Machine tool builders need a family of five AC servo motors, A to E, that drive rotary tables and feed screws directly. Their machines, cables and 200 V three-phase amplifiers (with a 6 V backup battery) exist, so faces, shaft ends and plugs are fixed.

The motors run all day in any attitude, beside oil and coolant, sealed to IP65. D and E are hosed down daily, and chips must not pack into E's sides. After a power cut the position, whole turns included, must be known without homing, with at least 100,000 steps a turn. An overheating winding must be reported. Any motor over 15 kg needs lifting points.

This is a middle-priced product: 20,000 sets of five a year. The maker winds, machines, grinds and assembles, and buys from press shops, forges, foundries, moulders, extruders, sheet-metal shops and electronics assemblers.

| | A | B | C | D | E |
|---|---|---|---|---|---|
| Square face, mm | 130 | 130 | 174 | 130 | 130 |
| Shaft end | taper | taper | 35 h6 | 19 h6 | taper |
| Tip before face, mm | 58 | 58 | 79 | 58 | 58 |
| Stall torque, N m | 7 | 11 | 12 | 5.4 | 4.8 |
| Peak torque, N m | 15 | 27 | 35 | 13.8 | 14.4 |
| Speed, rpm | 4,000 | 3,000 | 3,000 | 3,000 | 3,000 |
| Radial load, N | 690 | 690 | 4,400 | 490 | 690 |
| Axial load, N | 200 | 200 | 1,300 | 98 | 490 |
| Length behind face, max | 185 | 250 | 220 | 175 | 160 |
| Height above axis, max | 125 | 125 | 140 | 125 | 125 |
| Power plug, MIL shell | 18 | 18 | 22 | 18 | 18 |
| Feedback plug | 10-pin | 10-pin | 10-pin | shell 20 | shell 20 |

Faces: 130 has a 110 h7 pilot and four M8 bolts on 145; 174 has 114.3 h7 and four M12 on 200. Taper: 1:10 from 16, 28 long, M10 × 1.25, Woodruff key 5 × 6.5. Radial loads act 35 mm before the face. All five together: 55 kg at most.

**Design reasoning**

**How much rotor each torque needs**

The motors couple straight to the load, so all the torque comes from the air gap. I choose permanent magnets on the rotor. An induction rotor would add its own heat in the middle of a sealed body with no fan.

Stall torque divided by 2πr²L gives the shear stress at the rotor surface. For B, a 70 mm rotor 116 mm long needs 11 / (2π × 0.035² × 0.116) = 12 kPa, which is reasonable without forced air. A needs 16 kPa from 58 mm, D 14 kPa from 50 mm and E 18 kPa from 34 mm. One cross-section of teeth and magnets therefore serves all four 130 mm motors, and only the length and the winding change.

C could use the same rotor, but at B's 12 kPa it would need about 127 mm of stack. That makes the motor about 249 mm long against a limit of 220. A 100 mm rotor does it in 76 mm at 10 kPa, so C gets its own set of sheets. From here I call the motors short (A), long (B), large (C), finned (D) and smooth (E).

All have twelve teeth and eight poles, with one coil on each tooth, which keeps the coil ends short. Cogging repeats 24 times a turn, every 15°. I turn the rear half of the magnets by 7.5°, half a period, so the two halves oppose each other. The gap is 0.6 mm outside a 0.2 mm glass band. At 4,000 rpm a 17 g magnet in the short motor pulls outward with about 0.017 × 0.0325 × 419² = 97 N. Over its 22.5 × 29 mm bond that is 0.15 MPa, before the band helps.

The coils are needle-wound in place. A 3 mm lane between coils passes the 2.2 mm needle, and a folded aramid wedge then closes it. I estimate 0.95 N m/A for the large motor, so its back-EMF at 3,000 rpm is 0.95 / √3 × 314 = 172 V, inside the 200 V supply before the winding's own drop.

**Stack as wall, or stack in a frame**

The cheapest body has no housing: the stator sheets are eight-sided, nearly as wide as the flange, and form the outer wall between two brackets. Heat leaves the iron directly, and there is no frame to buy or shrink on. Short, long and large are built this way. Four steel bars run through the stack and are laser-welded to it. Two opposite bars dowel the brackets, and the other two have 0.4 mm more room so that they do not fight the dowels.

For the two hosed motors this loses. Every joint between sheets is a possible leak, closed only by varnish and paint, and even the smooth motor has 68 sheets. These two get a round stack shrunk into an aluminium frame. The frame is extruded, because the section is constant and holds the fins, the bolt holes and the hollow corners for the M8 mounting bolts. The finned motor has grooves 3.5 mm wide and up to 5.5 mm deep on its sides. Those would pack with chips on the other one, whose sides have only a shallow panel 1.5 mm deep and small open grooves.

The shrink fit is 0.2 mm. Aluminium outgrows steel by 0.0013 mm a kelvin at this diameter, so 0.2 − 0.0013 × 110 = 0.06 mm remains at 130 °C, but almost none where frame and sheets are at their loose limits, 0.055 mm further apart. A tab on the sheets then carries the torque. The smooth motor's stack ends 3.5 mm from the frame's rear face and widens the bore there, so that register is turned to 113.6 mm after shrinking.

**Bearings and shaft ends**

The front bearing fixes the shaft in both directions. A collar takes outward pull, and a circlip takes inward push. A screwed retainer clamps the outer ring. The rear bearing floats against a 150 N wave spring, which takes up growth.

The large motor is the hardest case for the bearings. Its 4,400 N acts 58 mm ahead of the front bearing's centre, and the bearings stand 110.5 mm apart, so the front one carries 4,400 × (1 + 58 / 110.5) = 6.7 kN. A 6208, with a static rating of 19 kN, has a safety of 2.8. The other motors use a 6205, except the finned one, whose thicker shaft takes a 6006.

Shafts are 42CrMo4, turned and ground. The large shaft's weakest place is the 37.5 mm circlip groove: 4,400 N × 49 mm gives 216 N m and 42 MPa. The smooth motor's 16 mm neck also sees about 42 MPa in bending. Even fourfold for the groove's notch, that is 168 MPa, against roughly 400 MPa in reversed bending for this steel, tempered. Seal lands are slightly smaller than the bearing bores, so the front bearing slips over them unharmed.

**Knowing the angle through a power cut**

A code disc directly on the motor shaft would save two bearings. But the long shaft has about 150 mm between its front bearing and the encoder. An 80 K rise moves its end by up to 150 × 0.000012 × 80 = 0.14 mm against a cooler housing, and bearing play adds to that in the optical gap. I give the encoder its own spindle with two small preloaded bearings, and drive it through a cross-slide coupling with 0.7 mm of end play at each tang. The coupling is PPSU, for the heat of the shaft's end. Its slots are 3.95 mm on 4 mm tangs, so there is no backlash when new; creep and wear are to be tested.

The glass disc has 1,024 lines and each is divided by 128, which gives 131,072 steps. With the power off, the board counts whole turns from a ring magnet at about 30 µA, or roughly seven years from a 2 Ah battery. The same module fits all five motors. Its board also reports a thermistor in the coil ends.

**Castings, caps and leads**

At 20,000 a year, dies pay. Brackets, terminal boxes and encoder covers are die-cast A380, with draft and 0.5 mm of stock on machined faces. Short and long share both brackets and the cap. Caps for the small ten-pin receptacle are moulded in glass-filled PBT. The shell 20 receptacles are heavier and sit on hosed motors, so they get cast covers with tapped holes. Sheets are stamped, and the rotor sheet is small enough to come from the slug of the stator's bore. Bearings, seals, magnets, receptacles and screws are bought.

Lip seals face outward against the oil. O-rings of 2 mm cord lie in 1.5 mm grooves under the caps and covers. Phase leads leave the rear coil ends with 25 mm of slack, so a receptacle can be lifted for soldering. A moulded guard keeps that slack off the rotor. The earth lead has its own screw in the rear bracket.

**Putting it together**

The front bearing is clamped in the open bracket, the finished rotor is pressed through it, and circlip and seal follow from the front. A fixture guides the stator over the magnets, which would otherwise snatch it sideways. Then come the rear bracket with its spring, the bolts, the power receptacle, the encoder and the cap. For service, the cap and encoder come off without disturbing the motor bearings.

**Check against the brief**

- Faces, shaft ends and plugs: met as specified (pilots 110 and 114.3 h7, ends 19 and 35 h6, tapers 16 to 13.2 over 28).
- Length behind the face: met, at 166, 224, 198, 155 and 142 mm for A to E, against 185, 250, 220, 175 and 160.
- Height above the axis: met, at 95, 95, 126, 108 and 113 mm over the power receptacles, against 125 and C's 140.
- Mass: not shown. About 50 kg for the five by estimate is too near 55; the model's parts have to be summed, then weighed.
- Lifting: met. The large motor, about 18 kg, has two M8 eyebolt seats; the long one, next at about 13 kg (stator sheets 6.8, rotor 3.3, copper 1, the rest 2), needs none.
- Steps a turn: met, 131,072. Turn counting is built in, to be tested. The temperature report is missed at standstill: it watches one phase, and another can overheat unseen, so each needs a thermistor and an input for it on the board.
- Stall torque, peak torque and speed: to be tested. The smooth motor is the hardest case. Its peak asks 55 kPa of the gap, and at stall I estimate 88 W leaving through about 0.063 m² of side wall, which at 10 W/m²K would stand 140 K above the room. So it relies on the machine behind its flange for cooling, as do the short and long ones with 85 and 89 W; before release the plate they need must be worked out, or their stacks lengthened.
- Shaft loads: met as limit loads, but missed for running all day: the large motor's 630 h are 26 days.
- IP65 in any attitude: to be tested. The worst cases are the shaft upward, where coolant can stand on the lip seal, and the painted sheet joints of A to C; a leak would call for a slinger or a sleeve.
- Chips on E's sides: met. The front screws' heads lie in closed counterbores like the finned motor's, because notches open at the flange's edge, 11 mm wide and 6 mm deep, would catch some. The terminal box on top overhangs the frame with a 0.5 mm gap that could hold fines. I keep the overhang because the box then seals to one casting only, and fill the gap with a bead of oil-proof sealant, laid before the box is screwed down. The rear bracket stays plain beside the box, because even a small lug there would leave a slot 1.5 to 2 mm wide and 11 mm deep.
- Volume: the processes suit it. Price: not costed.

Two misses and several risks remain. Bearing life under steady full load is short: about 630 h for the large motor at 3,000 rpm, rising to about 19,000 h at 1,400 N across with little load along the shaft, and a few thousand hours for the smooth one with both its loads applied. The short one's front 6205, rated at 14.8 kN, carries the equivalent of 1.22 kN when its 200 N pull outward along with the spring; (14.8 / 1.22)³ million turns at 4,000 rpm are about 7,400 h. The long one reaches about 12,500 h and the finned one 21,000 h; the buyer must say what is enough. Before release the large motor therefore needs stronger bearings at both ends, and the smooth and short ones at the front, which may cost new brackets and some length; the long one shares the short one's bracket and follows it. Their type and size, and the room for them beside the coil ends, have still to be worked out, and the model that follows doesn't have them. Until the bearings change, builders must treat these loads as peaks. The long motor also draws about 31 A at peak through pins rated at 23 A, so its peaks must be brief. Builders still need an overload limit to set in the amplifier, which cuts them off before the pins overheat; the time it allows is still to be found by a heating test.

design.py (build123d, millimetres) builds the pieces and their assembly, and ends with product, the parts list, where each made piece names the folder of its shop programs. Its other words: bodies: what moves as one, the first standing still; joins: how the copies of a body hold; joints: a tree, each at 0 in the pose drawn; cables: drawn only; order: each copy with the way it comes from, and how far; show: about six seconds of the product at work; part_of: the larger machine; yearly: how many are made in a year; spec: the ratings, loads, sizes and flows of such a product; drives: what moves each axis; tolerances: datums, sizes and fits that matter, by piece. Part 1 of 3:

FILE: design.py
"""Five three-phase permanent-magnet AC servo motors, as they stand together.

Short, long and large: frameless, with an eight-sided stack between two brackets, and a red cap.
Finned and smooth: a round stack in an aluminium frame.
In a motor's own frame z runs from the flange face to the rear, and y toward the receptacles.
"""

import math
from functools import cache

from build123d import *


class Sizes:
    """A group of named sizes."""

    def __init__(self, **sizes):
        self.__dict__.update(sizes)


ADD, CUT = Mode.ADD, Mode.SUBTRACT
STOCK = 0.5  # on the machined faces of castings
LEAD = 0.5  # lead-in chamfers
SLIP = 0.04  # off a spigot's diameter
COARSE = {2.5: 0.45, 3: 0.5, 4: 0.7, 5: 0.8, 6: 1.0, 8: 1.25}
CLEAR = {2.5: 2.9, 3: 3.4, 4: 4.5, 5: 5.5, 6: 6.6}
HEAD = {3: 5.5, 4: 7, 5: 8.5, 6: 10}  # ISO 4762
ENCODER_THREAD, BOARD_THREAD, BOX_THREAD, COVER_THREAD, M4_THREAD = 6, 5.5, 7.5, 7, 9.5  # depths

# Magnetic circuit: 12 slots, 8 poles, magnet rows skewed against cogging
SLOTS, POLES, SKEW = 12, 8, 7.5
SHEET = 0.5
BAND = 0.2
LINER, CUFF, LINER_LIP = 0.25, 2.5, 2  # the slot liner stands out of the stack and folds over the shoes' tips: 2.5 of creepage from coil to iron
LANE = 3  # between two coils, as wide as the slot's mouth: the way of the 2.2 winding needle, closed afterwards by the wedge
TOOTH_CAP, COIL_WALL, INSULATOR_EAR, PEG, PEG_HOLE = 3.5, 1.6, 1.5, 1.8, 2.2
GUARD = Sizes(t=1.2, collar=5.5, play=0.8)  # shuts the leads off from the rotor
LINK = 1.4  # wire that joins the four coils of a phase
PHASES = (150, 180, 210)  # the first tooth of each, at the star point; its lead leaves a quarter turn before
END_DISC = 3
CORE_GRIP = 0.06  # interference of the front end disc, and of the rotor sheets and the rear end disc on their knurl
BEARING_GRIP, SEAL_GRIP = 0.01, 0.2  # interference of the bearings' journals (k5), and of a lip seal's rubber
K5 = {20: (0.002, 0.011), 25: (0.002, 0.011), 30: (0.002, 0.011), 40: (0.002, 0.013)}  # limits of a journal over its bearing's bore, ISO 286
COVER_PLAY = 0.03  # a seal cover slips in up to its shoulder, so that the pilot keeps its size; oil-proof retaining compound for 175 C holds and seals it
CORE_70 = Sizes(rotor=35, bore=35.8, shoe=37.8, shoe_w=15.6, root=49.5, floor=50.9, tooth=9.5, peg=53.4, rim=55, flat=30.5, magnet=22.5, magnet_edge=1.5,
                seat=30, light_r=22.5, light=7, disc=62, rear_bearing=(20, 47, 14), rear_shoulder=26)
CORE_100 = Sizes(rotor=50, bore=50.8, shoe=53.5, shoe_w=23.3, root=71, floor=73.2, tooth=14, peg=77.5, rim=79.5, flat=44, magnet=32, magnet_edge=2.2,
                 seat=44, light_r=33, light=12, disc=90, rear_bearing=(25, 52, 15), rear_shoulder=31)
# The frame is shrunk on at 200 C. It outgrows the steel by 0.0013 a kelvin, so 0.06 of the grip is left at the 130 C trip
ROUND_STACK, STACK_GRIP, STACK_STOP = 113, 0.2, 1
# The smooth type's stack ends close to the rear register and widens it, so that register is turned after shrinking
LATE_REGISTER = Sizes(d=113.6, depth=2.8)
STACK_KEY = Sizes(w=4, r=58, play=0.3, angle=240)  # a tab on every round sheet, in a groove of the frame
# Circlips in front of the locating bearings, by shaft: DIN 471 groove, thickness, width of the back and of the lugs
CIRCLIPS = {25: Sizes(groove=23.9, t=1.2, back=3, lug=4.4), 30: Sizes(groove=28.6, t=1.5, back=3.9, lug=3.9), 40: Sizes(groove=37.5, t=1.75, back=4.4, lug=6)}
CIRCLIP_PLAY, JOURNAL_NOSE = 0.1, 3

# Rear bearing's spring room and walls, coupling and encoder, the same in all five
SPRING_ROOM, BEARING_WALL, BOSS_WALL = 2.5, 3.5, 4
WAVES = 4  # of each preload spring
STUB, TANG, TANG_H = 12, 4, 3
COUPLING = Sizes(d=14, front=-0.6, length=7.2, slot=3.95, moulded_slot=3.4, jaws=7.6, play=0.7)  # greased with PFPE, tight on both tangs also when hot; the play takes up the stack's length
TANG_BAND, SLOT_BAND = 0.01, 0.02  # plus or minus, on the widths of the tangs and of the coupling's slots
ENCODER = Sizes(pilot=22, pilot_h=2, d=51.5, wall=2, floor=2.5, height=25.5, room=16.5, lip=8, lip_bore=10.5, bearing_z=9.5, bearing=(6, 13, 5), shim=(6, 8, 0.5), seat=13.03, tube=19,
                ear_r=29.5, ear=6.4, post_r=23.5, post=6, post_angle=30, emitter=4.7, emitter_rim=5.4, emitter_seat=5.6, emitter_z=12, emitter_angle=330, lead_slot=2.6, lead_run=12.5, track=17.5)
TUBE_END = ENCODER.bearing_z + 2 * ENCODER.bearing[2] + ENCODER.shim[2]
SPINDLE = Sizes(tip=COUPLING.front + COUPLING.length - TANG_H + COUPLING.play, journal=6.005, shoulder=8, flange=20, flange_z=21, disc_z=22.5, end=24.6)
# Chrome on glass: the beat of 1024, 1023 and 992 lines gives the absolute angle, 128 steps to a line.
# The bore's play lets the track be centred optically to 0.005 (1 arc minute) before the glue is cured
DISC = (SPINDLE.shoulder + 0.3, 39, 1)
TURN_MAGNET = (SPINDLE.shoulder + 0.1, 12, 1)  # two poles, by which the turns are counted on the battery
BOARD = Sizes(d=54, t=1.6, hole=2.7, way=3, scallop=6.6, feedback=(0, 17, 0), thermistor=(-19, 0, 90), emitter=(20, 1, 180))
SENSOR_LEAD = (34.5, 6.6)  # radius and size of the hole that passes the thermistor's plug
LEAD_BUSH, SENSOR_SLEEVE = (8.4, 9.96, 7.5), (1.2, SENSOR_LEAD[1] - SLIP, BEARING_WALL)  # bore, outside and length
O_CORD, GROOVE, GROOVE_DEPTH = 2, 3.175, 1.5
GASKET, GASKET_FITTED = 1.0, 0.8
SEAL_WASHER, SEAL_SPOT, EARTH_WASHER = (4.5, 7, 1), 7.5, (4.3, 9, 0.5)
RETAINER_GAP = 0.3  # lets the retainer clamp the front bearing's outer ring

# Box receptacles to MIL-DTL-5015 (MS3102), by shell size
SHELL_18 = Sizes(flange=35, pitch=27, thread=28.6, back=25, panel=26, pins=4, pin=2.4, pin_r=6)
SHELL_20 = Sizes(flange=38, pitch=29.4, thread=31.8, back=28, panel=29, pins=17, pin=1.6, pin_r=10)
SHELL_22 = Sizes(flange=41, pitch=31.8, thread=34.9, back=31, panel=32, pins=4, pin=3.6, pin_r=7.5)
SHELL_FLANGE, SHELL_HEIGHT, SHELL_BACK, SHELL_CUPS = 3.5, 24.5, 6, 12
MINI = Sizes(plate=(31, 21), pitch=(24, 14), t=1.7, d=13, height=8, panel=12, back=7)  # ten-pin feedback receptacle

# Frameless types. Flange, pilot and bolt circle are the standard motor faces 130/110/145 and 174/114.3/200.
EYE = Sizes(y=86, d=19, thread=8, depth=17, spot=24, pad=15, front=(-48.5, 22), rear=(52, 30))  # for M8 eyebolts to DIN 580 or JIS B 1168, at x and z
FRAME_130 = Sizes(size=130, body=129.6, corner=165, plate=7, pad=19.4, pad_z=12, scallop=18.2, circle=145, hole=9, pilot=110, pilot_h=5,
                  front=29, rear=41, wall=4, tie_r=63.5, tie=5, tie_seat=6, tie_thread=13, bar=6.35, socket=6.4, core=CORE_70, cover=67, cover_z=-4.5, bearing_z=5.5,
                  bearing=(25, 52, 15), shoulder=2.5, collar=33, seal=(24, 36, 6), cover_ring=None, keep=3, keep_r=30, retainer=(46, 70, 3), encoder=24,
                  shell=SHELL_18, power_z=20, power_y=69.5, box=0, rim=6, cap=38, eye=None)
FRAME_174 = Sizes(size=174, body=173.4, corner=227, plate=7.5, pad=23, pad_z=15, scallop=0, circle=200, hole=13.5, pilot=114.3, pilot_h=3.2,
                  front=40, rear=48, wall=5, tie_r=85.5, tie=6, tie_seat=7, tie_thread=15.5, bar=7.938, socket=8, core=CORE_100, cover=89, cover_z=3, bearing_z=14,
                  bearing=(40, 80, 18), shoulder=3, collar=48, seal=(40, 55, 7), cover_ring=(64, 0.8), keep=4, keep_r=44, retainer=(70, 100, 3), encoder=31,
                  shell=SHELL_22, power_z=26, power_y=85.6, box=15, box_w=41.8, rim=8, cap=34, eye=EYE)
TIE_ANGLE, BAR_ANGLE = 22.5, 67.5
# The bars fit holes that are punched with the bore. Two opposite ones dowel the brackets; the other two have room in their sockets
BAR_PROUD, BAR_PLAY, FREE_SOCKET = 6, 0.03, 0.4
FLANK = Sizes(inner=7, outer=21, depth=1)  # sunk panels beside the 130 flange's bolts
CORNER = 2  # of the octagons
WELL, WELL_WALL, FLOOR, CAP_PILOT, CAP_PILOT_H, CAP_O_RING = 66.6, 4, 4, 72.5, 2, 102  # under the cap
CROWN = Sizes(size=79, wall=3, draft=2, screw_r=42, boss=10, boss_z=22, notch=9, pad_y=39.5, pad_draft=0.6, socket_from_end=13.5, pilot_hole=6.4)
BARE_EARTH = (44, 11)  # radius and height of the earth boss

# Housed types, on the same 130/110/145 face
HOUSED = Sizes(size=130, circle=145, hole=9, pilot=110, hollow=39, hollow_r=12, tie_r=66, tie_angle=30, tie=5, tie_thread=15, spigot=3, room=107, arm=46, bay=(101, 68), wall=5.5,
               platform=83.7, o_ring=88, cover_screw_r=50.5, earth=(35, 4), lead_hole=10)
FINNED = Sizes(half=63, side_room=(110, 54), plate=7.5, front=13, pad=20, corner_r=14, corner=0, pilot_h=6, face=-4, face_d=104, tie_seat=6, bearing_z=4.5,
               bearing=(30, 55, 13), collar=36, seal=(30, 42, 6), retainer=(46, 96, 4), keep=4, keep_r=43, keep_angles=(30, 150, 270), keep_seat=4, frame=94, rear=6, encoder=9,
               power=(0, 86), power_y=63, box=20, box_w=38.6, box_screw=3, lead_z=96.4, block_y=61.5, ribs=36)
SMOOTH = Sizes(half=64, side_room=(117, HOUSED.arm), plate=8, front=16, pad=0, corner_r=0, corner=163, pilot_h=3, face=-2, face_d=87, tie_seat=6, bearing_z=6.7,
               bearing=(25, 52, 15), collar=33, seal=(24, 42, 6), retainer=(46, 88, 4), keep=4, keep_r=39, keep_angles=(45, 135, 225, 315), keep_seat=6.7, frame=58, rear=26, encoder=29,
               power=(-13.5, 78), power_y=63, box=25, box_w=35.6, box_screw=4, lead_z=86.5, block_y=55, ribs=0)
BOX_SEAT, SEAL_STOP = (38, 40), 1.2
BOX_FOOT = (41.6, 5)  # round the finned motor's terminal box
# The smooth motor's box has a floor. It is screwed and sealed to the rear bracket alone, and overhangs the frame; a bead of oil-proof sealant fills the gap
BOX_FLOOR = Sizes(t=3, room=(30, 20), pitch=14, screw_z=3, pad_y=56.5, clear=0.5)
CORNER_LINES = (20, 45, 70)  # fine grooves in the finned frame's hollow corners
FIN_PITCH, FIN_GAP, FIN_ROOT, FIN_DEPTH, FINS = 6.5, 3.5, 59.5, 5.5, 9
SHIELD = Sizes(r0=25, r1=46.5, rib=3.6, depth=4, spread=(-40.5, -13.5, 13.5, 40.5), groove=(49.5, 52))
POCKET = Sizes(r0=27, r1=39, rib=8.5, depth=4, spread=(-16, 16), screw=(9, 11))
TOP_GROOVES, GROOVE_W, PANEL, PANEL_DEPTH = (11.3, 20.5, 28), 1.8, 52, 1.5
COVER = Sizes(bore=84, d=92, flange=98, flange_t=4, length=42, end=3, ear=9.5, ear_t=4.5, block=39, socket_z=21.5, rib=3.4, rib_r=50)

# Shaft ends: 1:10 taper from 16 with M10 x 1.25 and a Woodruff key 5 x 6.5 (DIN 6888), or straight
TAPER = Sizes(big=16, small=13.2, start=18, end=46, tip=58, flare=9, thread=10, pitch=1.25, relief=2.5, relief_d=8.2)
KEY = Sizes(w=5, seat=4.97, d=16, h=6.5, depth=4.5, z=31)  # tight in its seat (P9)
SPRING_WASHER = (10.2, 16, TAPER.relief)  # DIN 7980
CENTRE = 3  # centre holes

# Rating plates and bar-code labels, left blank
FILM, LABEL_CORNER = 0.2, 2
RATING_PLATE, CODE_LABEL, TYPE_PLATE = (50, 48), Sizes(w=41, long=52.5, short=9), (25, 32)

# The five motors: flange centre, turn about the upright, start and length of the stack
SHORT = Sizes(name="short", frame=FRAME_130, core=CORE_70, at=(-138, -116, 65), turn=8.5, start=29, stack=58, row=29, straight=None, nut=True, tie_length=90, label_z=9)
LONG = Sizes(name="long", frame=FRAME_130, core=CORE_70, at=(-177, 351, 224), turn=9, start=29, stack=116, row=29, straight=None, nut=False, tie_length=150, label_z=9)
LARGE = Sizes(name="large", frame=FRAME_174, core=CORE_100, at=(-268, 222, 87), turn=3, start=40, stack=76, row=38, straight=(35, 79, 0), nut=False, tie_length=120, label_z=22)
FINS_MOTOR = Sizes(name="finned", frame=FINNED, core=CORE_70, at=(0, 0, 65), turn=0, start=35, stack=50, row=25, straight=(19, 58, 14), nut=False)
SMOOTH_MOTOR = Sizes(name="smooth", frame=SMOOTH, core=CORE_70, at=(111.5, 121.5, 65), turn=-2, start=36.5, stack=34, row=17, straight=None, nut=True)
FRAMELESS, IN_FRAMES = (SHORT, LONG, LARGE), (FINS_MOTOR, SMOOTH_MOTOR)
MOTORS = FRAMELESS + IN_FRAMES


def tan(degrees):
    return math.tan(math.radians(degrees))


def polar(r, degrees):
    return r * math.cos(math.radians(degrees)), r * math.sin(math.radians(degrees))


def circle_of(r, count, first=0):
    return [polar(r, first + k * 360 / count) for k in range(count)]


def corners(w, h):
    return [(w / 2, h / 2), (-w / 2, h / 2), (-w / 2, -h / 2), (w / 2, -h / 2)]


def draft(depth, inside=False):
    """Degrees of draft on an aluminium die casting's wall of that depth."""
    return math.ceil(570 / ((6 if inside else 12) * math.sqrt(abs(depth)))) / 10


def rear_face(m):
    """Where the rear bracket bears: on the stack, or on the frame."""
    return m.start + m.stack if m in FRAMELESS else m.frame.front + m.frame.frame


def encoder_face(m):
    return rear_face(m) + m.frame.encoder


def rear_bearing_z(m):
    return encoder_face(m) - BEARING_WALL - SPRING_ROOM - m.core.rear_bearing[2]


def coil_build(c, u):
    """Thickness of the copper beside a tooth, at u from the axis."""
    return u * tan(180 / SLOTS) - LANE / 2 / math.cos(math.pi / SLOTS) - c.tooth / 2 - LINER - 0.05


def coil_span(c):
    return c.shoe + LINER + 0.05, c.root - LINER - 0.05


def link_height(c):
    """Underside of a phase's links, behind the stack."""
    return TOOTH_CAP + coil_build(c, coil_span(c)[1]) + 0.5


def shoe_wall(c):
    """Height of the insulator's inner walls."""
    return TOOTH_CAP + coil_build(c, coil_span(c)[0]) + 1


# ---------------------------------------------------------------- features

def prism(sketch, z0, z1, taper=0, mode=ADD):
    """The sketch at z0, drawn to z1 and narrowing by taper."""
    for face in sketch.faces():
        solid = Solid.extrude(face if face.normal_at().Z > 0 else -face, (0, 0, abs(z1 - z0)))
        if taper:
            solid = solid.draft([side for side in solid.faces() if abs(side.normal_at().Z) < 0.01], Plane.XY, taper)
        add(Pos(0, 0, z0) * (solid if z1 > z0 else solid.mirror(Plane.XY)), mode=mode)


def rod(d, z0, z1, taper=0, mode=ADD):
    """A round of diameter d at z0, drawn to z1 and narrowing by taper."""
    height = abs(z1 - z0)
    radii = (d / 2, d / 2 - height * tan(taper))
    with Locations((0, 0, (z0 + z1) / 2)):
        if taper:
            Cone(*(radii if z1 > z0 else radii[::-1]), height, mode=mode)
        else:
            Cylinder(d / 2, height, mode=mode)


def turned(profile, mode=ADD):
    """Revolves a closed profile of (r, z), or (r, z, radius) where an arc leads to the point."""
    with BuildSketch(Plane.XZ) as section:
        with BuildLine():
            for a, b in zip(profile, profile[1:] + profile[:1]):
                RadiusArc(a[:2], b[:2], b[2]) if len(b) > 2 else Line(a[:2], b[:2])
        make_face()
    add(Solid.revolve(section.sketch.face(), 360, Axis.Z), mode=mode)


def drilled(d, z0, z1, point=True):
    """A hole from z0 to z1, with the drill's point beyond."""
    tip = math.copysign(d / 2 / tan(70), z1 - z0) * point
    turned([(0, z0), (d / 2, z0), (d / 2, z1), (0, z1 + tip)], CUT)


def tap_drill(d):
    return round(d - COARSE[d] + 0.001, 1) if d > 2.5 else d - COARSE[d]


def countersink(d):
    """For the head of an ISO 10642 screw."""
    return round(2.24 * d + 0.1, 1)


def tap_room(d):
    """Drilled depth beyond a blind thread."""
    return 3 * COARSE[d]


def tapped(d, z0, z1):
    """A blind thread from z0 to z1."""
    rod(d, z0, z1, mode=CUT)
    drilled(tap_drill(d), z0, z1 + math.copysign(tap_room(d), z1 - z0))


def on_top(x, y, z):
    """The place on a face that looks toward +y, with z pointing out of it."""
    return Pos(x, y, z) * Rot(-90, 0, 0)


def octagon(size, radius=CORNER):
    with BuildSketch() as sketch:
        RegularPolygon(size / 2, 8, major_radius=False, rotation=22.5)
        fillet(sketch.vertices(), radius)
    return sketch.sketch


def rounded(w, h, radius, at=(0, 0), turn=0):
    with BuildSketch() as sketch:
        with Locations(at):
            RectangleRounded(w, h, radius, rotation=turn)
    return sketch.sketch


def flange_outline(size, corner):
    """A square whose corners are cut off at that diameter."""
    with BuildSketch() as sketch:
        Rectangle(size, size)
        Circle(corner / 2, mode=Mode.INTERSECT)
        fillet(sketch.vertices(), 3)
    return sketch.sketch


def hollow_square(half):
    """The housed types' section: a square whose corners leave room for the mounting bolts."""
    with BuildSketch() as sketch:
        Rectangle(2 * half, 2 * half)
        with Locations(*corners(4 * HOUSED.hollow, 4 * HOUSED.hollow)):
            RectangleRounded(2 * HOUSED.hollow, 2 * HOUSED.hollow, HOUSED.hollow_r, mode=CUT)
        fillet([v for v in sketch.vertices() if max(abs(v.X), abs(v.Y)) > half - 0.01], 2)
    return sketch.sketch


def cross_room(h):
    """The room in a housed type's bracket. It reaches out toward each flat, and leaves a sealing land inside the fins' grooves."""
    with BuildSketch() as sketch:
        for turn, arm in ((0, h.side_room), (90, (2 * (h.half - HOUSED.wall), HOUSED.arm))):
            Rectangle(HOUSED.room - 1, HOUSED.arm, rotation=turn + 45)
            Rectangle(*arm, rotation=turn)
            Rectangle(*HOUSED.bay, rotation=turn)
        fillet(sketch.vertices(), 1.8)
    return sketch.sketch


def sector(r0, r1, angle, rib, radius):
    """A pocket about +x between two ribs that stand that angle apart."""
    apex = rib / 2 / math.sin(math.radians(angle / 2))
    with BuildSketch() as sketch:
        Polygon(*[(x, way * (x - apex) * tan(angle / 2)) for x, way in ((r0, -1), (r1, -1), (r1, 1), (r0, 1))], align=None)
        fillet(sketch.vertices(), radius)
    return sketch.sketch


# ---------------------------------------------------------------- frameless types

def cover_end(f):
    """The seal cover lies on the shoulder in front of the bearing."""
    return f.bearing_z - f.shoulder


def hub_radius(f):
    return max(f.cover / 2 + 4, f.keep_r + 6)


def eye_outline(f):
    """Section of the rib between the flange and the front lifting boss; it reaches down into the bracket's wall."""
    x0, x1 = (f.eye.front[0] + side * (f.eye.d / 2 - 0.3) for side in (-1, 1))
    top, wall = f.eye.y + STOCK + 0.3, (f.body / 2 - 3) * math.sqrt(2)
    with BuildSketch() as sketch:
        Polygon((x0, wall + x0), (x1 + 3, wall + x1 + 3), (x1 + 3, top - 2.4), (x1, top - 2.4), (x1, top), (x0, top), align=None)
    return sketch.sketch


def eye_cores(f, x, z):
    """The lifting thread's cored lead; at the front, a pocket lightens the rib behind the flange."""
    with BuildPart() as pins:
        with Locations(on_top(x, f.eye.y + 3, z)):
            rod(tap_drill(f.eye.thread) - 0.1, 0, -f.eye.depth - 6.5, 2.1)
            if x < 0:
                prism(rounded(13, 7.6, 1.5, (0.3, z - f.plate - 2.9)), 0, -16, 2.5)
                prism(rounded(11, 7, 2, (-0.6, z - f.plate - 2.9)), 0, -24, 2.2)
    return pins.part


def eye_pad(eye, x, z0, z1):
    """Keeps metal under the lifting thread, in the room that is cut from a bracket."""
    with Locations((x, eye.y - eye.depth - 1)):
        rod(eye.pad, z0, z1, draft(z1 - z0, True), CUT)


def eye_seat(eye, x, z):
    """The spot face for an eyebolt's collar, and its thread."""
    with Locations(on_top(x, eye.y, z)):
        rod(eye.spot, 0, 3, mode=CUT)
        tapped(eye.thread, 1, -eye.depth)


@cache
def frameless_front_casting(f):
    end, hub_end = f.front + STOCK, f.bearing_z + f.bearing[2] - RETAINER_GAP + STOCK
    seat, recess, floor, web = f.bearing[1] / 2, f.cover / 2, cover_end(f) + 4, f.plate - 3
    with BuildPart() as casting:
        prism(flange_outline(f.size, f.corner), -STOCK, f.plate, draft(f.plate))
        rod(f.pilot + 3 * STOCK, 0, -f.pilot_h - STOCK, draft(f.pilot_h))
        prism(octagon(f.body - 0.4), f.plate, end, draft(f.front - f.plate))
        if f.scallop:
            with PolarLocations(f.body / 2 - FLANK.depth + 1.5, 4, 45):
                for side in (-1, 1):
                    prism(rounded(4, FLANK.outer - FLANK.inner, 1, (0, side * (FLANK.inner + FLANK.outer) / 2)), end, f.pad_z, 1.2, CUT)
        with Locations(*circle_of(f.circle / 2, 4, 45)):
            if f.scallop:
                rod(f.scallop + 0.6, end, f.plate, 1, CUT)
            rod(f.pad, f.plate, f.pad_z, draft(f.pad_z - f.plate))
        if f.eye:
            x, z = f.eye.front
            with BuildPart():
                with Locations(on_top(x, 0, z)):
                    rod(f.eye.d - 1.6, f.eye.y + STOCK, 55)
                prism(eye_outline(f), f.plate, z + 2, draft(z))
        with BuildPart(mode=CUT):  # room for the coil ends, round the bearing hub
            prism(octagon(f.body - 2 * f.wall - 1, 4), end, web, draft(f.front - web, True))
            with Locations(*circle_of(f.tie_r, 8, TIE_ANGLE)):
                rod(f.tie + 8, web, end, draft(f.front - web, True), CUT)
            if f.eye:
                eye_pad(f.eye, x, web, z + f.eye.thread - 1.5)
            if f.pilot_h > 4:
                turned([(recess + 4, web), (f.pilot / 2 - 4, web), (f.pilot / 2 - 5.5, 0), (recess + 4.5, 0)])
            turned([(0, -1), (recess + 4.5, -1), (recess + 4, floor - 1), (recess + 3, floor), (seat + 5.8, floor), (seat + 4.8, floor + 1), (seat + 4, hub_end), (0, hub_end)], CUT)
            with Locations(*keep_points(f)):
                boss, foot = (f.keep + 6.2, web) if f is FRAME_174 else (f.keep + 5.6, floor)
                rod(boss, foot, hub_end, draft(hub_end - foot, True), CUT)
        rod(f.cover - 2 * STOCK, -f.pilot_h - STOCK, cover_end(f) - STOCK, draft(cover_end(f) + f.pilot_h, True), CUT)
        rod(f.bearing[1] - 1.2 * STOCK, hub_end, f.bearing_z + STOCK, draft(f.bearing[2], True), CUT)
        rod(f.retainer[0] - 2 * STOCK, f.bearing_z + STOCK, cover_end(f) - STOCK, draft(f.shoulder, True), CUT)
        if f is FRAME_174:
            with Locations(*keep_points(f)):
                rod(tap_drill(f.keep) - 0.1, hub_end, hub_end - M4_THREAD - 1, draft(M4_THREAD, True), CUT)
        with Locations(*circle_of(f.circle / 2, 4, 45)):
            rod(f.hole - 0.6, -STOCK, f.pad_z, draft(f.pad_z, True), CUT)
        with Locations(*circle_of(f.tie_r, 4, BAR_ANGLE)):
            rod(f.socket - 0.4, end, web, draft(end - web, True), CUT)
        with Locations(*circle_of(f.tie_r, 4, TIE_ANGLE)):
            rod(HEAD[f.tie] - 0.5, -STOCK, f.tie_seat - STOCK, draft(f.tie_seat, True), CUT)
            rod(CLEAR[f.tie] - 0.3, end, f.tie_seat - STOCK, draft(end - f.tie_seat, True), CUT)
        if f.eye:
            add(eye_cores(f, *f.eye.front), mode=CUT)
    return casting.part


def flange_cut(f, pilot):
    """What the lathe takes off the mounting face and the pilot."""
    r, top, far = pilot / 2, -f.pilot_h, pilot + 10
    return [(0, top - 2), (0, top), (r - LEAD, top), (r, top + LEAD), (r, 0), (far, 0), (far, top - 2)]


def dowel_points(f, turn=0):
    return circle_of(f.tie_r, 2, BAR_ANGLE + turn)


def bar_socket(f, z, way):
    """The holes that take the bars' ends: two reamed, with lead-ins, and two drilled clear."""
    with Locations(*dowel_points(f)):
        drilled(f.socket, z, z + way * (BAR_PROUD + 2))
        rod(f.socket + 2 * LEAD, z, z + way * 2 * LEAD, 45, CUT)
    with Locations(*dowel_points(f, 90)):
        drilled(f.socket + FREE_SOCKET, z, z + way * (BAR_PROUD + 2))


def frameless_front(f):
    top, seat, recess, hub_end = -f.pilot_h, f.bearing[1] / 2, f.cover / 2, f.bearing_z + f.bearing[2] - RETAINER_GAP
    with BuildPart() as bracket:
        add(frameless_front_casting(f))
        turned(flange_cut(f, f.pilot), CUT)
        rod(2 * f.size, f.front, f.front + 2, mode=CUT)
        shoulder = [(f.retainer[0] / 2, cover_end(f)), (f.retainer[0] / 2, f.bearing_z)]
        turned([(0, top), (recess + LEAD, top), (recess, top + LEAD), (recess, cover_end(f)), *shoulder, (seat, f.bearing_z), (seat, hub_end - LEAD),
                (seat + LEAD, hub_end), (hub_radius(f), hub_end), (hub_radius(f), hub_end + 2), (0, hub_end + 2)], CUT)
        with Locations(*circle_of(f.circle / 2, 4, 45)):
            rod(f.hole, 0, f.pad_z, mode=CUT)
        with Locations(*circle_of(f.tie_r, 4, TIE_ANGLE)):
            rod(CLEAR[f.tie], 0, f.front, mode=CUT)
            rod(HEAD[f.tie] + 1, 0, f.tie_seat, mode=CUT)
        with Locations(*keep_points(f)):
            tapped(f.keep, hub_end, hub_end - M4_THREAD)
        bar_socket(f, f.front, -1)
        if f.eye:
            eye_seat(f.eye, *f.eye.front)
    return bracket.part


def make_front_bracket_130():
    return frameless_front(FRAME_130)


def make_front_bracket_174():
    return frameless_front(FRAME_174)


def boss_profile(core, encoder):
    """The rear bearing's boss as cast, seen from the room in front of it."""
    r, web = core.rear_bearing[1] / 2, encoder - BEARING_WALL
    mouth = web - SPRING_ROOM - core.rear_bearing[2]
    return [(0, web - STOCK), (r - 2.4 * STOCK, web - STOCK), (r - STOCK, mouth), (r + BOSS_WALL - 0.7, mouth), (r + BOSS_WALL, web - 0.8), (r + BOSS_WALL + 0.8, web)]


def rear_seat_cut(core, encoder):
    """The rear bearing's seat, and the bore that centres the encoder."""
    r, web, pilot = core.rear_bearing[1] / 2, encoder - BEARING_WALL, ENCODER.pilot / 2
    mouth = web - SPRING_ROOM - core.rear_bearing[2]
    return [(0, mouth), (r + LEAD, mouth), (r, mouth + LEAD), (r, web), (pilot, web), (pilot, encoder + 1), (0, encoder + 1)]


def encoder_holes(encoder):
    """Threads for the encoder, and the way for the thermistor's lead."""
    with Locations(*circle_of(ENCODER.ear_r, 4, 45)):
        tapped(3, encoder, encoder - ENCODER_THREAD)
    with Locations(polar(SENSOR_LEAD[0], 180)):
        rod(SENSOR_LEAD[1], encoder - BEARING_WALL - 0.3, encoder + 1, mode=CUT)


def o_ring_groove(bore, z):
    middle = (bore + O_CORD) / 2
    turned([(middle + dr, z + dz) for dr, dz in ((-GROOVE / 2, 0), (-GROOVE / 2, -GROOVE_DEPTH), (GROOVE / 2, -GROOVE_DEPTH), (GROOVE / 2, 0))], CUT)


@cache
def frameless_rear_casting(f):
    """z = 0 is the face that bears on the stack."""
    end, floor, web, well = f.rear + STOCK, f.rear - FLOOR, f.encoder - BEARING_WALL, WELL / 2 + WELL_WALL
    with BuildPart() as casting:
        prism(octagon(f.body), -STOCK, end, draft(f.rear))
        rod(CAP_PILOT + 3 * STOCK, f.rear, end + CAP_PILOT_H, 4)
        if not f.box:
            prism(rounded(f.shell.flange + 1.4, 12, 1.5, (0, f.power_y + 2 * STOCK - 6)), -STOCK, f.power_z + f.shell.flange / 2 + 0.5, draft(f.rear))
        if f.eye:
            x, z = f.eye.rear
            with Locations(on_top(x, 0, z)):
                rod(f.eye.d + 1, 55, f.eye.y + STOCK, 1)
                prism(rounded(f.eye.d, f.eye.d / 2, 1, (-f.eye.d / 2, 0)), 70, f.eye.y - STOCK, 1.5)  # web to the top flat
        with BuildPart(mode=CUT):  # room for the coil ends and the leads
            prism(octagon(f.body - 2 * f.wall, 4), -STOCK, floor, draft(floor, True))
            if not f.box:
                prism(rounded(f.shell.pitch - 6, 10, 2, (0, f.body / 2 - 6.8)), -STOCK, floor - 3, draft(floor, True))
            with Locations(*circle_of(f.tie_r, 8, TIE_ANGLE)):
                rod(f.tie + 8, floor, -STOCK, draft(floor, True), CUT)
            turned(boss_profile(f.core, f.encoder) + [(well - 1.5, web), (well, web + 1.5), (well + 0.7, floor - 1), (well + 1.7, floor), (0, floor)], CUT)
            with PolarLocations(CROWN.screw_r, 4, 45):
                rod(10, floor, floor - 10, draft(10, True), CUT)
                prism(rounded(7, 6.4, 1, (-3.5, 0)), floor, floor - 9.5, 1.9, CUT)
            with Locations(*circle_of(ENCODER.ear_r, 4, 45)):
                rod(8, web, web - 6, draft(6, True), CUT)
            with Locations((BARE_EARTH[0], 0)):
                rod(10, floor, floor - BARE_EARTH[1], draft(BARE_EARTH[1], True), CUT)
            with Locations((-SENSOR_LEAD[0], 0)):
                rod(SENSOR_LEAD[1] + 9, floor, web, draft(floor - web, True), CUT)
            if f.eye:
                eye_pad(f.eye, x, floor, z - f.eye.thread + 1.5)
        with Locations((-SENSOR_LEAD[0], 0)):  # a bay in the well for the thermistor's plug
            rod(SENSOR_LEAD[1] + 2.4, end + CAP_PILOT_H, f.encoder + STOCK, draft(f.rear - f.encoder + CAP_PILOT_H, True), CUT)
        rod(WELL + 1.6, end + CAP_PILOT_H, f.encoder + STOCK, draft(f.rear - f.encoder + CAP_PILOT_H, True), CUT)
        rod(ENCODER.pilot - 2 * STOCK, web - STOCK, f.encoder + STOCK, draft(BEARING_WALL + 1, True), CUT)
        with Locations(*circle_of(f.tie_r, 8, TIE_ANGLE)):
            rod(tap_drill(f.tie) - 0.3, -STOCK, 2.4 * f.tie, draft(2.4 * f.tie, True), CUT)
            rod(f.socket + 0.6, end, f.tie_thread + f.tie, draft(f.rear - f.tie_thread, True), CUT)
        if f.eye:
            add(eye_cores(f, *f.eye.rear), mode=CUT)
    return casting.part


def frameless_rear(f):
    r, top, floor = CAP_PILOT / 2, f.rear + CAP_PILOT_H, f.rear - FLOOR
    with BuildPart() as bracket:
        add(frameless_rear_casting(f))
        rod(2 * f.size, 0, -2, mode=CUT)
        turned([(0, top + 2), (0, top), (r - LEAD, top), (r, top - LEAD), (r, f.rear), (f.size, f.rear), (f.size, top + 2)], CUT)
        rod(WELL, f.encoder, top, mode=CUT)
        turned(rear_seat_cut(f.core, f.encoder), CUT)
        o_ring_groove(CAP_O_RING, f.rear)
        with Locations(*circle_of(f.tie_r, 4, TIE_ANGLE)):
            tapped(f.tie, 0, f.tie_thread)
        bar_socket(f, 0, 1)
        with Locations(*circle_of(CROWN.screw_r, 4, 45)):
            tapped(4, f.rear, f.rear - M4_THREAD)
        with Locations((BARE_EARTH[0], 0)):
            tapped(4, floor - BARE_EARTH[1], floor - BARE_EARTH[1] + M4_THREAD)
        encoder_holes(f.encoder)
        with Locations(on_top(0, f.power_y, f.power_z)):
            with Locations((0, 0, 2)):
                Box(f.shell.flange + 9, 2 * f.rear + 20, 4, mode=CUT)
            rod(f.shell.panel, 0, -12, mode=CUT)
            with GridLocations(f.shell.pitch, f.shell.pitch, 2, 2):
                rod(3, 0, -12, mode=CUT)
        if f.eye:
            eye_seat(f.eye, *f.eye.rear)
    return bracket.part


def make_rear_bracket_130():
    return frameless_rear(FRAME_130)


def make_rear_bracket_174():
    return frameless_rear(FRAME_174)


def seal_cover_profile(f):
    """From the front face round to the bore; z = 0 is the front face."""
    r, t, seal, bore = (f.cover - COVER_PLAY) / 2, cover_end(f) - f.cover_z, f.seal[1] / 2, f.seal[1] / 2 - 2
    rim = [(f.cover_ring[0] / 2, 0), (f.cover_ring[0] / 2, -f.cover_ring[1]), (r, -f.cover_ring[1])] if f.cover_ring else [(r, 0)]
    return [(seal + LEAD, 0), *rim, (r, t - LEAD), (r - LEAD, t), (bore, t), (bore, f.seal[2]), (seal, f.seal[2]), (seal, LEAD)]


def seal_cover(f):
    with BuildPart() as cover:
        turned(seal_cover_profile(f))
    return cover.part


def make_seal_cover_130():
    return seal_cover(FRAME_130)


def make_seal_cover_174():
    return seal_cover(FRAME_174)


def cap_size(f):
    return round(f.body - 2 * f.rear * tan(draft(f.rear)), 1)


def socket_z(f):
    return f.cap - CROWN.socket_from_end


def socket_pins(f):
    """The hole for the feedback receptacle, and blind ones for its tapping screws."""
    with BuildPart() as pins:
        with Locations(on_top(0, CROWN.pad_y, socket_z(f))):
            rod(MINI.panel + 0.2, 3, -6, 1)
            with GridLocations(*MINI.pitch, 2, 2):
                rod(1.8, 3, -CROWN.pilot_hole, 0.6)
    return pins.part


@cache
def cap(f):
    """z = 0 is the face that presses the O-ring."""
    under, ring = f.rim - CROWN.wall, (CAP_O_RING + O_CORD) / 2
    with BuildPart() as shell:
        prism(octagon(cap_size(f), 3), 0, f.rim, 2)
        prism(octagon(cap_size(f) - 5, 2), 0, under, 2, CUT)
        turned([(ring - 1.8, 0), (ring + 1.8, 0), (ring + 1.9, under), (ring - 1.9, under)])
        with PolarLocations(0, 8):  # ribs
            prism(rounded((cap_size(f) - CROWN.size) / 2, 1.8, 0.5, ((cap_size(f) + CROWN.size) / 4 - 1, 0)), under, 0.5, 1)
        for end in (0, f.cap):
            prism(octagon(CROWN.size - 0.2, 5), under, end, CROWN.draft)
        fillet(shell.faces().sort_by(Axis.Z)[-1].edges(), 1.5)
        top = CROWN.pad_y + (socket_z(f) - under) * tan(CROWN.pad_draft)
        prism(rounded(MINI.plate[0] + 0.6, 5, 0.8, (0, top - 2.5)), under, f.cap - 1.8, CROWN.pad_draft)
        with Locations(*circle_of(CROWN.screw_r, 4, 45)):
            for end in (0, CROWN.boss_z):
                rod(CROWN.boss, under, end, 1)
            rod(CROWN.notch + 0.6, f.cap, CROWN.boss_z, 1, CUT)
            rod(CLEAR[4] + 0.5, 0, CROWN.boss_z, 0.6, CUT)
        prism(octagon(CROWN.size - 2 * CROWN.wall, 3), 0, f.cap - CROWN.wall, CROWN.draft, CUT)
        with GridLocations(MINI.pitch[0], 0, 2, 1):  # ribs that take the tapping screws
            prism(rounded(5.4, 6, 1.5, (0, CROWN.pad_y - CROWN.pilot_hole + 1)), f.cap - CROWN.wall, socket_z(f) - MINI.pitch[1] / 2 - 2.6, 1)
        add(socket_pins(f), mode=CUT)
    return shell.part


def make_cap_130():
    return cap(FRAME_130)


def make_cap_174():
    return cap(FRAME_174)


# ---------------------------------------------------------------- housed types

def tie_points(turn=0):
    return circle_of(HOUSED.tie_r, 4, HOUSED.tie_angle + turn)


def free_lobes():
    return tie_points(90 - 2 * HOUSED.tie_angle)


def register_diameter(h, way):
    """The frame's bore round a spigot that points that way: 1 at the front bracket, -1 at the rear one."""
    return LATE_REGISTER.d if h is SMOOTH and way < 0 else ROUND_STACK


def spigot_diameter(h, way):
    return register_diameter(h, way) - SLIP


def spigot_arcs():
    """The four lands, as cast, that centre a bracket in the frame."""
    with BuildSketch() as sketch:
        with Locations(*corners(HOUSED.bay[1] + 16, HOUSED.bay[1] + 16)):
            Rectangle(20, 20)
        Circle(ROUND_STACK / 2 + 1.5 * STOCK, mode=Mode.INTERSECT)
    return sketch.sketch


def front_face_pockets(h):
    """Ribs and pockets inside the pilot."""
    if h is FINNED:
        pitch = SHIELD.spread[1] - SHIELD.spread[0]
        with Locations(*[Rot(0, 0, angle + 60 + a) for angle in h.keep_angles for a in SHIELD.spread]):
            prism(sector(SHIELD.r0, SHIELD.r1, pitch, SHIELD.rib, 2.2), h.face, h.face + SHIELD.depth, 8, CUT)
        r0, r1 = SHIELD.groove
        turned([(r0, h.face - 0.1), (r0 + 0.4, h.face + 3), (r1 - 0.6, h.face + 3), (r1 - 0.2, h.face - 0.1)], CUT)
    else:
        pitch = POCKET.spread[1] - POCKET.spread[0]
        with Locations(*[Rot(0, 0, angle + 45 + a) for angle in h.keep_angles for a in POCKET.spread]):
            prism(sector(POCKET.r0, POCKET.r1, pitch, POCKET.rib, 1.6), h.face, h.face + POCKET.depth, 8, CUT)


@cache
def housed_front_casting(h):
    end, hub_end, seat = h.front + HOUSED.spigot, h.bearing_z + h.bearing[2] - RETAINER_GAP + STOCK, h.bearing[1] / 2
    web = h.face + (SHIELD if h is FINNED else POCKET).depth + 3
    keep_places = [Rot(0, 0, angle) * Pos(h.keep_r, 0) for angle in h.keep_angles]
    outline = flange_outline(HOUSED.size, h.corner) if h.corner else rounded(HOUSED.size, HOUSED.size, h.corner_r)
    with BuildPart() as casting:
        prism(outline, -STOCK, h.plate, draft(h.plate))
        rod(HOUSED.pilot + 3 * STOCK, 0, -h.pilot_h - STOCK, draft(h.pilot_h))
        prism(hollow_square(h.half + 0.2), h.plate, h.front + STOCK, draft(h.front - h.plate))
        prism(spigot_arcs(), h.front, end, draft(HOUSED.spigot))
        if h.pad:
            with Locations(*circle_of(HOUSED.circle / 2, 4, 45)):
                rod(h.pad, h.plate, h.front - 1, draft(h.front - h.plate))
        prism(cross_room(h), end, max(web, 4.5), draft(end - web, True), CUT)  # room for the coil ends, round the bearing hub
        if web < 4.5:
            rod(HOUSED.room - 5, 4.5, web, 10, CUT)
        turned([(0, web), (seat + 5.8, web), (seat + 4.8, web + 1), (seat + 4, hub_end), (0, hub_end)])
        with Locations(*keep_places):
            rod(h.keep + 9.5, web, h.keep_seat + 3.5, draft(h.keep_seat + 3.5 - web, True))
            rod(h.keep + 6, web, hub_end - STOCK - 0.2, draft(hub_end - web, True))
            prism(rounded(h.keep_r - seat, 3.6, 1, ((seat - h.keep_r) / 2, 0)), web, hub_end - 2, draft(hub_end - web, True))
        rod(h.face_d + 0.4, -h.pilot_h - STOCK, h.face, 8, CUT)
        front_face_pockets(h)
        rod(h.seal[1] - 2 * STOCK, h.face, h.face + h.seal[2] - STOCK, draft(h.seal[2], True), CUT)
        rod(h.seal[1] - 4.5, h.bearing_z + STOCK, h.face, 4, CUT)
        rod(h.bearing[1] - 1.2 * STOCK, hub_end, h.bearing_z + STOCK, draft(h.bearing[2], True), CUT)
        with Locations(*keep_places):
            if h is FINNED:
                rod(HEAD[h.keep] + 2, h.face, h.keep_seat - STOCK, 4, CUT)
            else:
                prism(rounded(*POCKET.screw, 3), h.face, h.keep_seat - STOCK, 4, CUT)
            rod(h.keep, h.keep_seat - STOCK, h.keep_seat + 8.5, draft(9, True), CUT)
        with Locations(*circle_of(HOUSED.circle / 2, 4, 45)):
            rod(HOUSED.hole - 0.6, -STOCK, h.front, draft(h.front, True), CUT)
        with Locations(*tie_points()):
            rod(HEAD[HOUSED.tie] - 0.5, -STOCK, h.tie_seat - STOCK, draft(h.tie_seat, True), CUT)
            rod(HOUSED.tie, h.front + STOCK, h.tie_seat - STOCK, draft(h.front - h.tie_seat, True), CUT)
        with Locations(*free_lobes()):
            rod(7, h.front + STOCK, 3.5, draft(h.front - 3, True), CUT)
    return casting.part


def spigot_cut(h, face, way):
    """What the lathe takes off the face that bears on the frame, and its spigot."""
    r, top = spigot_diameter(h, way) / 2, face + way * HOUSED.spigot
    return [(r - LEAD, top + way), (r - LEAD, top), (r, top - way * LEAD), (r, face), (HOUSED.size, face), (HOUSED.size, top + way)]


def housed_front(h):
    seat, seal, hub_end = h.bearing[1] / 2, h.seal[1] / 2, h.bearing_z + h.bearing[2] - RETAINER_GAP
    with BuildPart() as bracket:
        add(housed_front_casting(h))
        turned(flange_cut(h, HOUSED.pilot), CUT)
        turned(spigot_cut(h, h.front, 1), CUT)
        turned([(0, h.face), (seal + LEAD, h.face), (seal, h.face + LEAD), (seal, h.face + h.seal[2]), (seal - SEAL_STOP, h.face + h.seal[2]), (seal - SEAL_STOP, h.bearing_z),
                (seat, h.bearing_z), (seat, hub_end - LEAD), (seat + LEAD, hub_end), (seat + 5, hub_end), (seat + 5, hub_end + 1), (0, hub_end + 1)], CUT)
        with Locations(*circle_of(HOUSED.circle / 2, 4, 45)):
            rod(HOUSED.hole, 0, h.front, mode=CUT)
        with PolarLocations(0, 4):
            with Locations(tie_points()[0]):
                rod(CLEAR[HOUSED.tie], 0, h.front, mode=CUT)
                rod(HEAD[HOUSED.tie] + 1, 0, h.tie_seat, mode=CUT)
        with Locations(*[polar(h.keep_r, angle) for angle in h.keep_angles]):
            rod(CLEAR[h.keep], h.face, hub_end, mode=CUT)
            rod(SEAL_SPOT, h.face, h.keep_seat, mode=CUT)
    return bracket.part


def make_finned_front_bracket():
    return housed_front(FINNED)


def make_smooth_front_bracket():
    return housed_front(SMOOTH)


def fin_grooves(h):
    """Place across the side, and distance of the floor from the axis, of each groove between fins."""
    places = [FIN_PITCH * (k - (FINS - 1) / 2) for k in range(FINS)]
    deep = [(y, max(math.sqrt(FIN_ROOT ** 2 - max(abs(y) - FIN_GAP / 2, 0) ** 2), h.half - FIN_DEPTH)) for y in places]
    return deep + [(way * (places[-1] + FIN_PITCH), h.half - 1.2) for way in (-1, 1)]


def stack_key(play=0):
    return rounded(8 + 2 * play, STACK_KEY.w + play, 0.5, polar(STACK_KEY.r - 4, STACK_KEY.angle), STACK_KEY.angle)


@cache
def frame_section(h):
    """The frame as extruded."""
    with BuildSketch() as section:
        add(hollow_square(h.half))
        Circle(ROUND_STACK / 2 - STACK_STOP, mode=CUT)
        add(stack_key(STACK_KEY.play), mode=CUT)
        with Locations(*tie_points()):
            Circle(tap_drill(HOUSED.tie) / 2 - 0.2, mode=CUT)
        with Locations(*free_lobes()):
            Circle(3, mode=CUT)
        if h is FINNED:
            with PolarLocations((HOUSED.hollow + HOUSED.hollow_r) * math.sqrt(2), 4, 45):
                with Locations(*[polar(HOUSED.hollow_r - 0.4, 135 + angle) for angle in CORNER_LINES]):
                    Circle(GROOVE_W / 2, mode=CUT)
        with PolarLocations(0, 2):
            if h is FINNED:
                with Locations(*[(floor + 10, y) for y, floor in fin_grooves(h)]):
                    RectangleRounded(20, FIN_GAP, 1.1, mode=CUT)
                grooves = [HOUSED.hollow - 6]
            else:
                with Locations((h.half - PANEL_DEPTH + 3, 0)):
                    Trapezoid(PANEL + 9, 6, 45, rotation=90, mode=CUT)
                with Locations(*[(h.half, way * (HOUSED.hollow - 4)) for way in (-1, 1)]):
                    Circle(GROOVE_W / 2, mode=CUT)
                grooves = TOP_GROOVES
            with Locations(*[(way * x, h.half) for x in grooves for way in (-1, 1)]):
                Circle(GROOVE_W / 2, mode=CUT)
    return section.sketch


def box_screws(h):
    """x and z of the screws that hold the terminal box."""
    places = corners(SHELL_18.pitch, SHELL_18.pitch) if h is FINNED else [(side * BOX_FLOOR.pitch / 2, BOX_FLOOR.screw_z) for side in (-1, 1)]
    return [(h.power[0] + x, h.power[1] + z) for x, z in places]


def box_seat(h, z0, holes=True):
    """Seat, threads and lead hole for the terminal box, in a piece that starts at z0; without holes, only the room under its overhang."""
    with Locations(on_top(h.power[0], h.power_y, h.power[1] - z0)):
        prism(rounded(*BOX_SEAT, 3.175), 0 if holes else -BOX_FLOOR.clear, 2, mode=CUT)
    if holes:
        with Locations(*[on_top(x, h.power_y, z - z0) for x, z in box_screws(h)]):
            rod(h.box_screw, 0, -12, mode=CUT)
        with Locations(on_top(h.power[0], h.power_y, h.lead_z - z0)):
            rod(HOUSED.lead_hole, 0, -12, mode=CUT)


def late_register_profile(h):
    """From the lead-in at the rear face down to the stack's bore."""
    r, foot, bore = LATE_REGISTER.d / 2, h.frame - LATE_REGISTER.depth, ROUND_STACK / 2
    return [(r + LEAD, h.frame), (r, h.frame - LEAD), (r, foot), (bore, foot - (r - bore))]


def frame(m):
    """z = 0 is the front end; the stack goes in from the rear, up to a shoulder."""
    h, r = m.frame, ROUND_STACK / 2
    with BuildPart() as tube:
        prism(frame_section(h), 0, h.frame)
        for end, way, stop in ((0, 1, HOUSED.spigot + 1), (h.frame, -1, m.start - h.front)):
            turned([(0, end), (r + LEAD, end), (r, end + way * LEAD), (r, stop), (0, stop)], CUT)
            with Locations(*tie_points()):
                tapped(HOUSED.tie, end, end + way * HOUSED.tie_thread)
        if h is SMOOTH:
            turned([(r, h.frame)] + late_register_profile(h), CUT)
        box_seat(h, h.front, h is FINNED)
    return tube.part


def make_finned_frame():
    return frame(FINS_MOTOR)


def make_smooth_frame():
    return frame(SMOOTH_MOTOR)


@cache
def housed_rear_casting(h):
    """z = 0 is the face that bears on the frame."""
    end, floor, web = h.rear + STOCK, h.rear - FLOOR, h.encoder - BEARING_WALL
    with BuildPart() as casting:
        prism(hollow_square(h.half), -STOCK, end, draft(h.rear))
        prism(spigot_arcs(), -STOCK, -HOUSED.spigot, draft(HOUSED.spigot))
        rod(HOUSED.platform + 3 * STOCK, h.rear, h.encoder + STOCK, draft(h.encoder - h.rear))
        prism(cross_room(h), -HOUSED.spigot, floor, draft(floor + HOUSED.spigot, True), CUT)  # room for the leads
        rod(HOUSED.platform - 6, floor, web, 20, CUT)
        turned(boss_profile(CORE_70, h.encoder) + [(0, web)])
        with Locations(*circle_of(HOUSED.cover_screw_r, 4, 45)):
            rod(9.4, floor, floor - 7.5, 5)
        with Locations(*circle_of(ENCODER.ear_r, 4, 45)):
            rod(8, web, web - 6, draft(6, True))
        with Locations((HOUSED.earth[0], 0)):
            rod(10, web, web - HOUSED.earth[1], 5)
        rod(ENCODER.pilot - 2 * STOCK, web - STOCK, h.encoder + STOCK, draft(BEARING_WALL + 1, True), CUT)
        with Locations(*tie_points()):
            rod(HOUSED.tie, -STOCK, min(h.rear / 2, 13), draft(h.rear / 2, True), CUT)
            rod(HOUSED.tie, end, max(h.rear / 2, end - 13), draft(h.rear / 2, True), CUT)
        with Locations(*circle_of(HOUSED.cover_screw_r, 4, 45)):
            rod(tap_drill(4) - 0.1, end, end - 6.5, draft(6.5, True), CUT)
        if h is SMOOTH:
            pad = rounded(BOX_FLOOR.pitch + 9, 6, 2, (h.power[0], BOX_FLOOR.pad_y + 2.3))  # for the terminal box's screws
            prism(pad, floor, box_screws(h)[0][1] - h.front - h.frame - 4.5, draft(floor - 5, True))
            with Locations(*free_lobes()):
                rod(7.5, -STOCK, floor, draft(floor, True), CUT)
    return casting.part


def housed_rear(h):
    r, web = HOUSED.platform / 2, h.encoder - BEARING_WALL
    with BuildPart() as bracket:
        add(housed_rear_casting(h))
        turned(spigot_cut(h, 0, -1), CUT)
        turned([(0, h.encoder + 2), (0, h.encoder), (r - LEAD, h.encoder), (r, h.encoder - LEAD), (r, h.rear), (HOUSED.size, h.rear), (HOUSED.size, h.encoder + 2)], CUT)
        turned(rear_seat_cut(CORE_70, h.encoder), CUT)
        o_ring_groove(HOUSED.o_ring, h.rear)
        with Locations(*tie_points()):
            rod(CLEAR[HOUSED.tie], 0, h.rear, mode=CUT)
        with Locations(*circle_of(HOUSED.cover_screw_r, 4, 45)):
            tapped(4, h.rear, h.rear - COVER_THREAD)
        with Locations((HOUSED.earth[0], 0)):
            rod(4, web - HOUSED.earth[1], h.encoder, mode=CUT)
        encoder_holes(h.encoder)
        if h is SMOOTH:
            box_seat(h, h.front + h.frame)
    return bracket.part

def make_finned_rear_bracket():
    return housed_rear(FINNED)


def make_smooth_rear_bracket():
    return housed_rear(SMOOTH)


def cover_core(h):
    """The room under the feedback receptacle, between the posts of its four screws."""
    with BuildSketch() as section:
        for turn in (0, 90):
            Rectangle(SHELL_20.flange - 4, SHELL_20.pitch - 6, rotation=turn)
        fillet(section.vertices(), 2)
    with BuildPart() as core:
        with Locations(on_top(0, 0, COVER.socket_z)):
            prism(section.sketch, h.block_y + 4 * STOCK, 34, 1.9)
    return core.part


@cache
def cover_casting(h):
    """z = 0 is the face that presses the O-ring."""
    slope = draft(COVER.length)
    with BuildPart() as casting:
        rod(COVER.d + 0.6, -STOCK, COVER.length, slope)
        fillet(casting.faces().sort_by(Axis.Z)[-1].edges(), 2)
        rod(COVER.flange, -STOCK, COVER.flange_t, draft(COVER.flange_t))
        with Locations(*circle_of(HOUSED.cover_screw_r, 4, 45)):
            rod(COVER.ear, -STOCK, COVER.ear_t, draft(COVER.flange_t))
        if h.ribs:
            angles = [(k + 0.5) * 360 / h.ribs for k in range(h.ribs)]
            with Locations(*[Rot(0, 0, a) for a in angles if abs(a % 90 - 45) > 4 and abs(a - 90) > 30]):
                prism(rounded(7, COVER.rib + 0.6, 1.2, (COVER.rib_r - 3.3, 0)), -STOCK, COVER.length - 3, slope)
        top = h.block_y + 2.2 * STOCK
        prism(rounded(COVER.block + 1, top - 30, 2, (0, (top + 30) / 2)), -STOCK, COVER.length - 0.5, slope)
        with BuildPart(mode=CUT) as room:
            rod(COVER.bore + 0.1, -STOCK, COVER.length - COVER.end, draft(COVER.length, True))
            fillet(room.faces().sort_by(Axis.Z)[-1].edges(), 1.5)
        add(cover_core(h), mode=CUT)
    return casting.part


def encoder_cover(h):
    with BuildPart() as cover:
        add(cover_casting(h))
        rod(2 * COVER.d, 0, -2, mode=CUT)
        with Locations(*circle_of(HOUSED.cover_screw_r, 4, 45)):
            rod(CLEAR[4], 0, COVER.flange_t + 1, mode=CUT)
        with Locations(on_top(0, h.block_y, COVER.socket_z)):
            with Locations((0, 0, 2)):
                Box(2 * COVER.block, 2 * COVER.length, 4, mode=CUT)
            with GridLocations(SHELL_20.pitch, SHELL_20.pitch, 2, 2):
                tapped(3, 0, -BOX_THREAD)
    return cover.part


def make_finned_encoder_cover():
    return encoder_cover(FINNED)


def make_smooth_encoder_cover():
    return encoder_cover(SMOOTH)


@cache
def box_casting(f):
    """z = 0 stands on the motor; y runs toward its flange."""
    shell, top = getattr(f, "shell", SHELL_18), f.box + STOCK
    with BuildPart() as casting:
        if f is SMOOTH:
            prism(rounded(f.box_w + 0.6, f.box_w + 0.6, 2.5), -STOCK, top, draft(f.box))
            with BuildSketch() as room:
                for turn in (0, 90):
                    Rectangle(*BOX_FLOOR.room, rotation=turn)
                fillet(room.vertices(), 2)
            prism(room.sketch, top, BOX_FLOOR.t, draft(f.box - BOX_FLOOR.t, True), CUT)
        else:
            prism(rounded(f.box_w + 0.4, f.box_w + 0.4, 2.5), -STOCK, top, draft(f.box))
            if f is FINNED:
                prism(rounded(BOX_FOOT[0], BOX_FOOT[0], 3), -STOCK, BOX_FOOT[1], draft(BOX_FOOT[1]))
            rod(shell.panel + 4, -STOCK, top, draft(f.box, True), CUT)
            with GridLocations(shell.pitch, shell.pitch, 2, 2):
                for end in (-STOCK, top):
                    rod(CLEAR[3] + 1.1, end, f.box / 2, draft(f.box / 2 + STOCK, True), CUT)
    return casting.part


def box_floor_holes(h):
    """Place and size of the holes in the box's floor."""
    return [((x - h.power[0], h.power[1] - z), CLEAR[h.box_screw]) for x, z in box_screws(h)] + [((0, h.power[1] - h.lead_z), HOUSED.lead_hole)]


def terminal_box(f):
    with BuildPart() as box:
        add(box_casting(f))
        rod(2 * f.box_w, 0, f.box, mode=Mode.INTERSECT)
        if f is SMOOTH:
            for place, size in box_floor_holes(f):
                with Locations(place):
                    rod(size, 0, BOX_FLOOR.t, mode=CUT)
            with GridLocations(SHELL_18.pitch, SHELL_18.pitch, 2, 2):
                tapped(3, f.box, f.box - BOX_THREAD)
    return box.part


def make_large_terminal_box():
    return terminal_box(FRAME_174)


def make_finned_terminal_box():
    return terminal_box(FINNED)


def make_smooth_terminal_box():
    return terminal_box(SMOOTH)


# ---------------------------------------------------------------- stator

def slot_polygon(c, more=0):
    """The inside of the yoke: square to each tooth, and flat across each needle lane."""
    with BuildSketch() as sketch:
        RegularPolygon(c.root + more, SLOTS, major_radius=False, rotation=180 / SLOTS)
        RegularPolygon(c.floor + more, SLOTS, major_radius=False, mode=Mode.INTERSECT)
    return sketch.sketch


def slot_corner(c, more=0):
    """Where a slot's floor turns into the needle lane, beside the tooth on +x."""
    return c.root + more, (c.floor + more - (c.root + more) * math.cos(math.pi / SLOTS)) / math.sin(math.pi / SLOTS)


def tooth_ring(c):
    """Everything inside the yoke: the bore and the twelve slots."""
    with BuildSketch() as room:
        add(slot_polygon(c))
        with PolarLocations(0, SLOTS):
            with Locations((c.root, 0)):
                Rectangle(2 * (c.root - c.shoe), c.tooth, mode=CUT)
            with Locations((c.shoe - 3, 0)):
                Rectangle(6, c.shoe_w, mode=CUT)
        Circle(c.bore)
    return room.sketch


def peg_points(c):
    """A hole behind every tooth, out in the yoke where its flux parts, so that all three phases are alike."""
    return circle_of(c.peg, SLOTS)


@cache
def stator_outline(c, f=None):
    with BuildSketch() as outline:
        if f:
            add(octagon(f.body))
            with Locations(*circle_of(f.tie_r, 4, TIE_ANGLE)):
                Circle(CLEAR[f.tie] / 2 + 0.15, mode=CUT)
            with Locations(*circle_of(f.tie_r, 4, BAR_ANGLE)):
                Circle((f.bar + BAR_PLAY) / 2, mode=CUT)
        else:
            Circle((ROUND_STACK + STACK_GRIP) / 2)
            add(stack_key())
        add(tooth_ring(c), mode=CUT)
        with Locations(*peg_points(c)):
            Circle(PEG_HOLE / 2, mode=CUT)
    return outline.sketch


def lamination(outline):
    with BuildPart() as sheet:
        extrude(outline, SHEET)
    return sheet.part


def make_stator_lamination_130():
    return lamination(stator_outline(CORE_70, FRAME_130))


def make_stator_lamination_174():
    return lamination(stator_outline(CORE_100, FRAME_174))


def make_round_stator_lamination():
    return lamination(stator_outline(CORE_70))


def stack_bar(m):
    with BuildPart() as bar:
        rod(m.frame.bar, 0, m.stack + 2 * BAR_PROUD)
        chamfer(bar.edges().filter_by(GeomType.CIRCLE), LEAD)
    return bar.part


def make_short_stack_bar():
    return stack_bar(SHORT)


def make_long_stack_bar():
    return stack_bar(LONG)


def make_large_stack_bar():
    return stack_bar(LARGE)


def insulator(c):
    """z = 0 lies on the stack's end; the coils are wound over the caps, between the two walls, which the liners' cuffs lap."""
    with BuildPart() as ring:
        prism(slot_polygon(c, COIL_WALL), 0, link_height(c) - 1, 0.6)
        prism(slot_polygon(c, 0.15), link_height(c) - 1, 0, 0.6, CUT)
        with PolarLocations(0, SLOTS):
            prism(rounded(c.root - c.shoe + 2, c.tooth, 0.5, ((c.shoe + c.root) / 2, 0)), 0, TOOTH_CAP, 5)
            prism(rounded(COIL_WALL, c.shoe_w, 0.5, (c.shoe - COIL_WALL / 2, 0)), 0, shoe_wall(c), 1)
        with PolarLocations(0, 4):
            prism(rounded(c.rim - c.root - 0.3, 6, 1, ((c.rim + c.root + 0.3) / 2, 0)), 0, INSULATOR_EAR, 1)
            with Locations((c.peg, 0)):
                rod(PEG, 0, -3, 2)
    return ring.part


def make_coil_insulator_70():
    return insulator(CORE_70)


def make_coil_insulator_100():
    return insulator(CORE_100)


def lead_guard(c):
    """Lies on the rear insulator's inner walls; its collar stands round the rear bearing's boss."""
    bore, t = c.rear_bearing[1] / 2 + BOSS_WALL + GUARD.play, GUARD.t
    with BuildPart() as guard:
        turned([(bore, 0), (c.shoe, 0), (c.shoe - t * tan(1), t), (bore + t + 1, t), (bore + t + 0.2, t + 0.8), (bore + t + 0.1, GUARD.collar), (bore + 0.1, GUARD.collar)])
    return guard.part


def make_lead_guard_70():
    return lead_guard(CORE_70)


def make_lead_guard_100():
    return lead_guard(CORE_100)
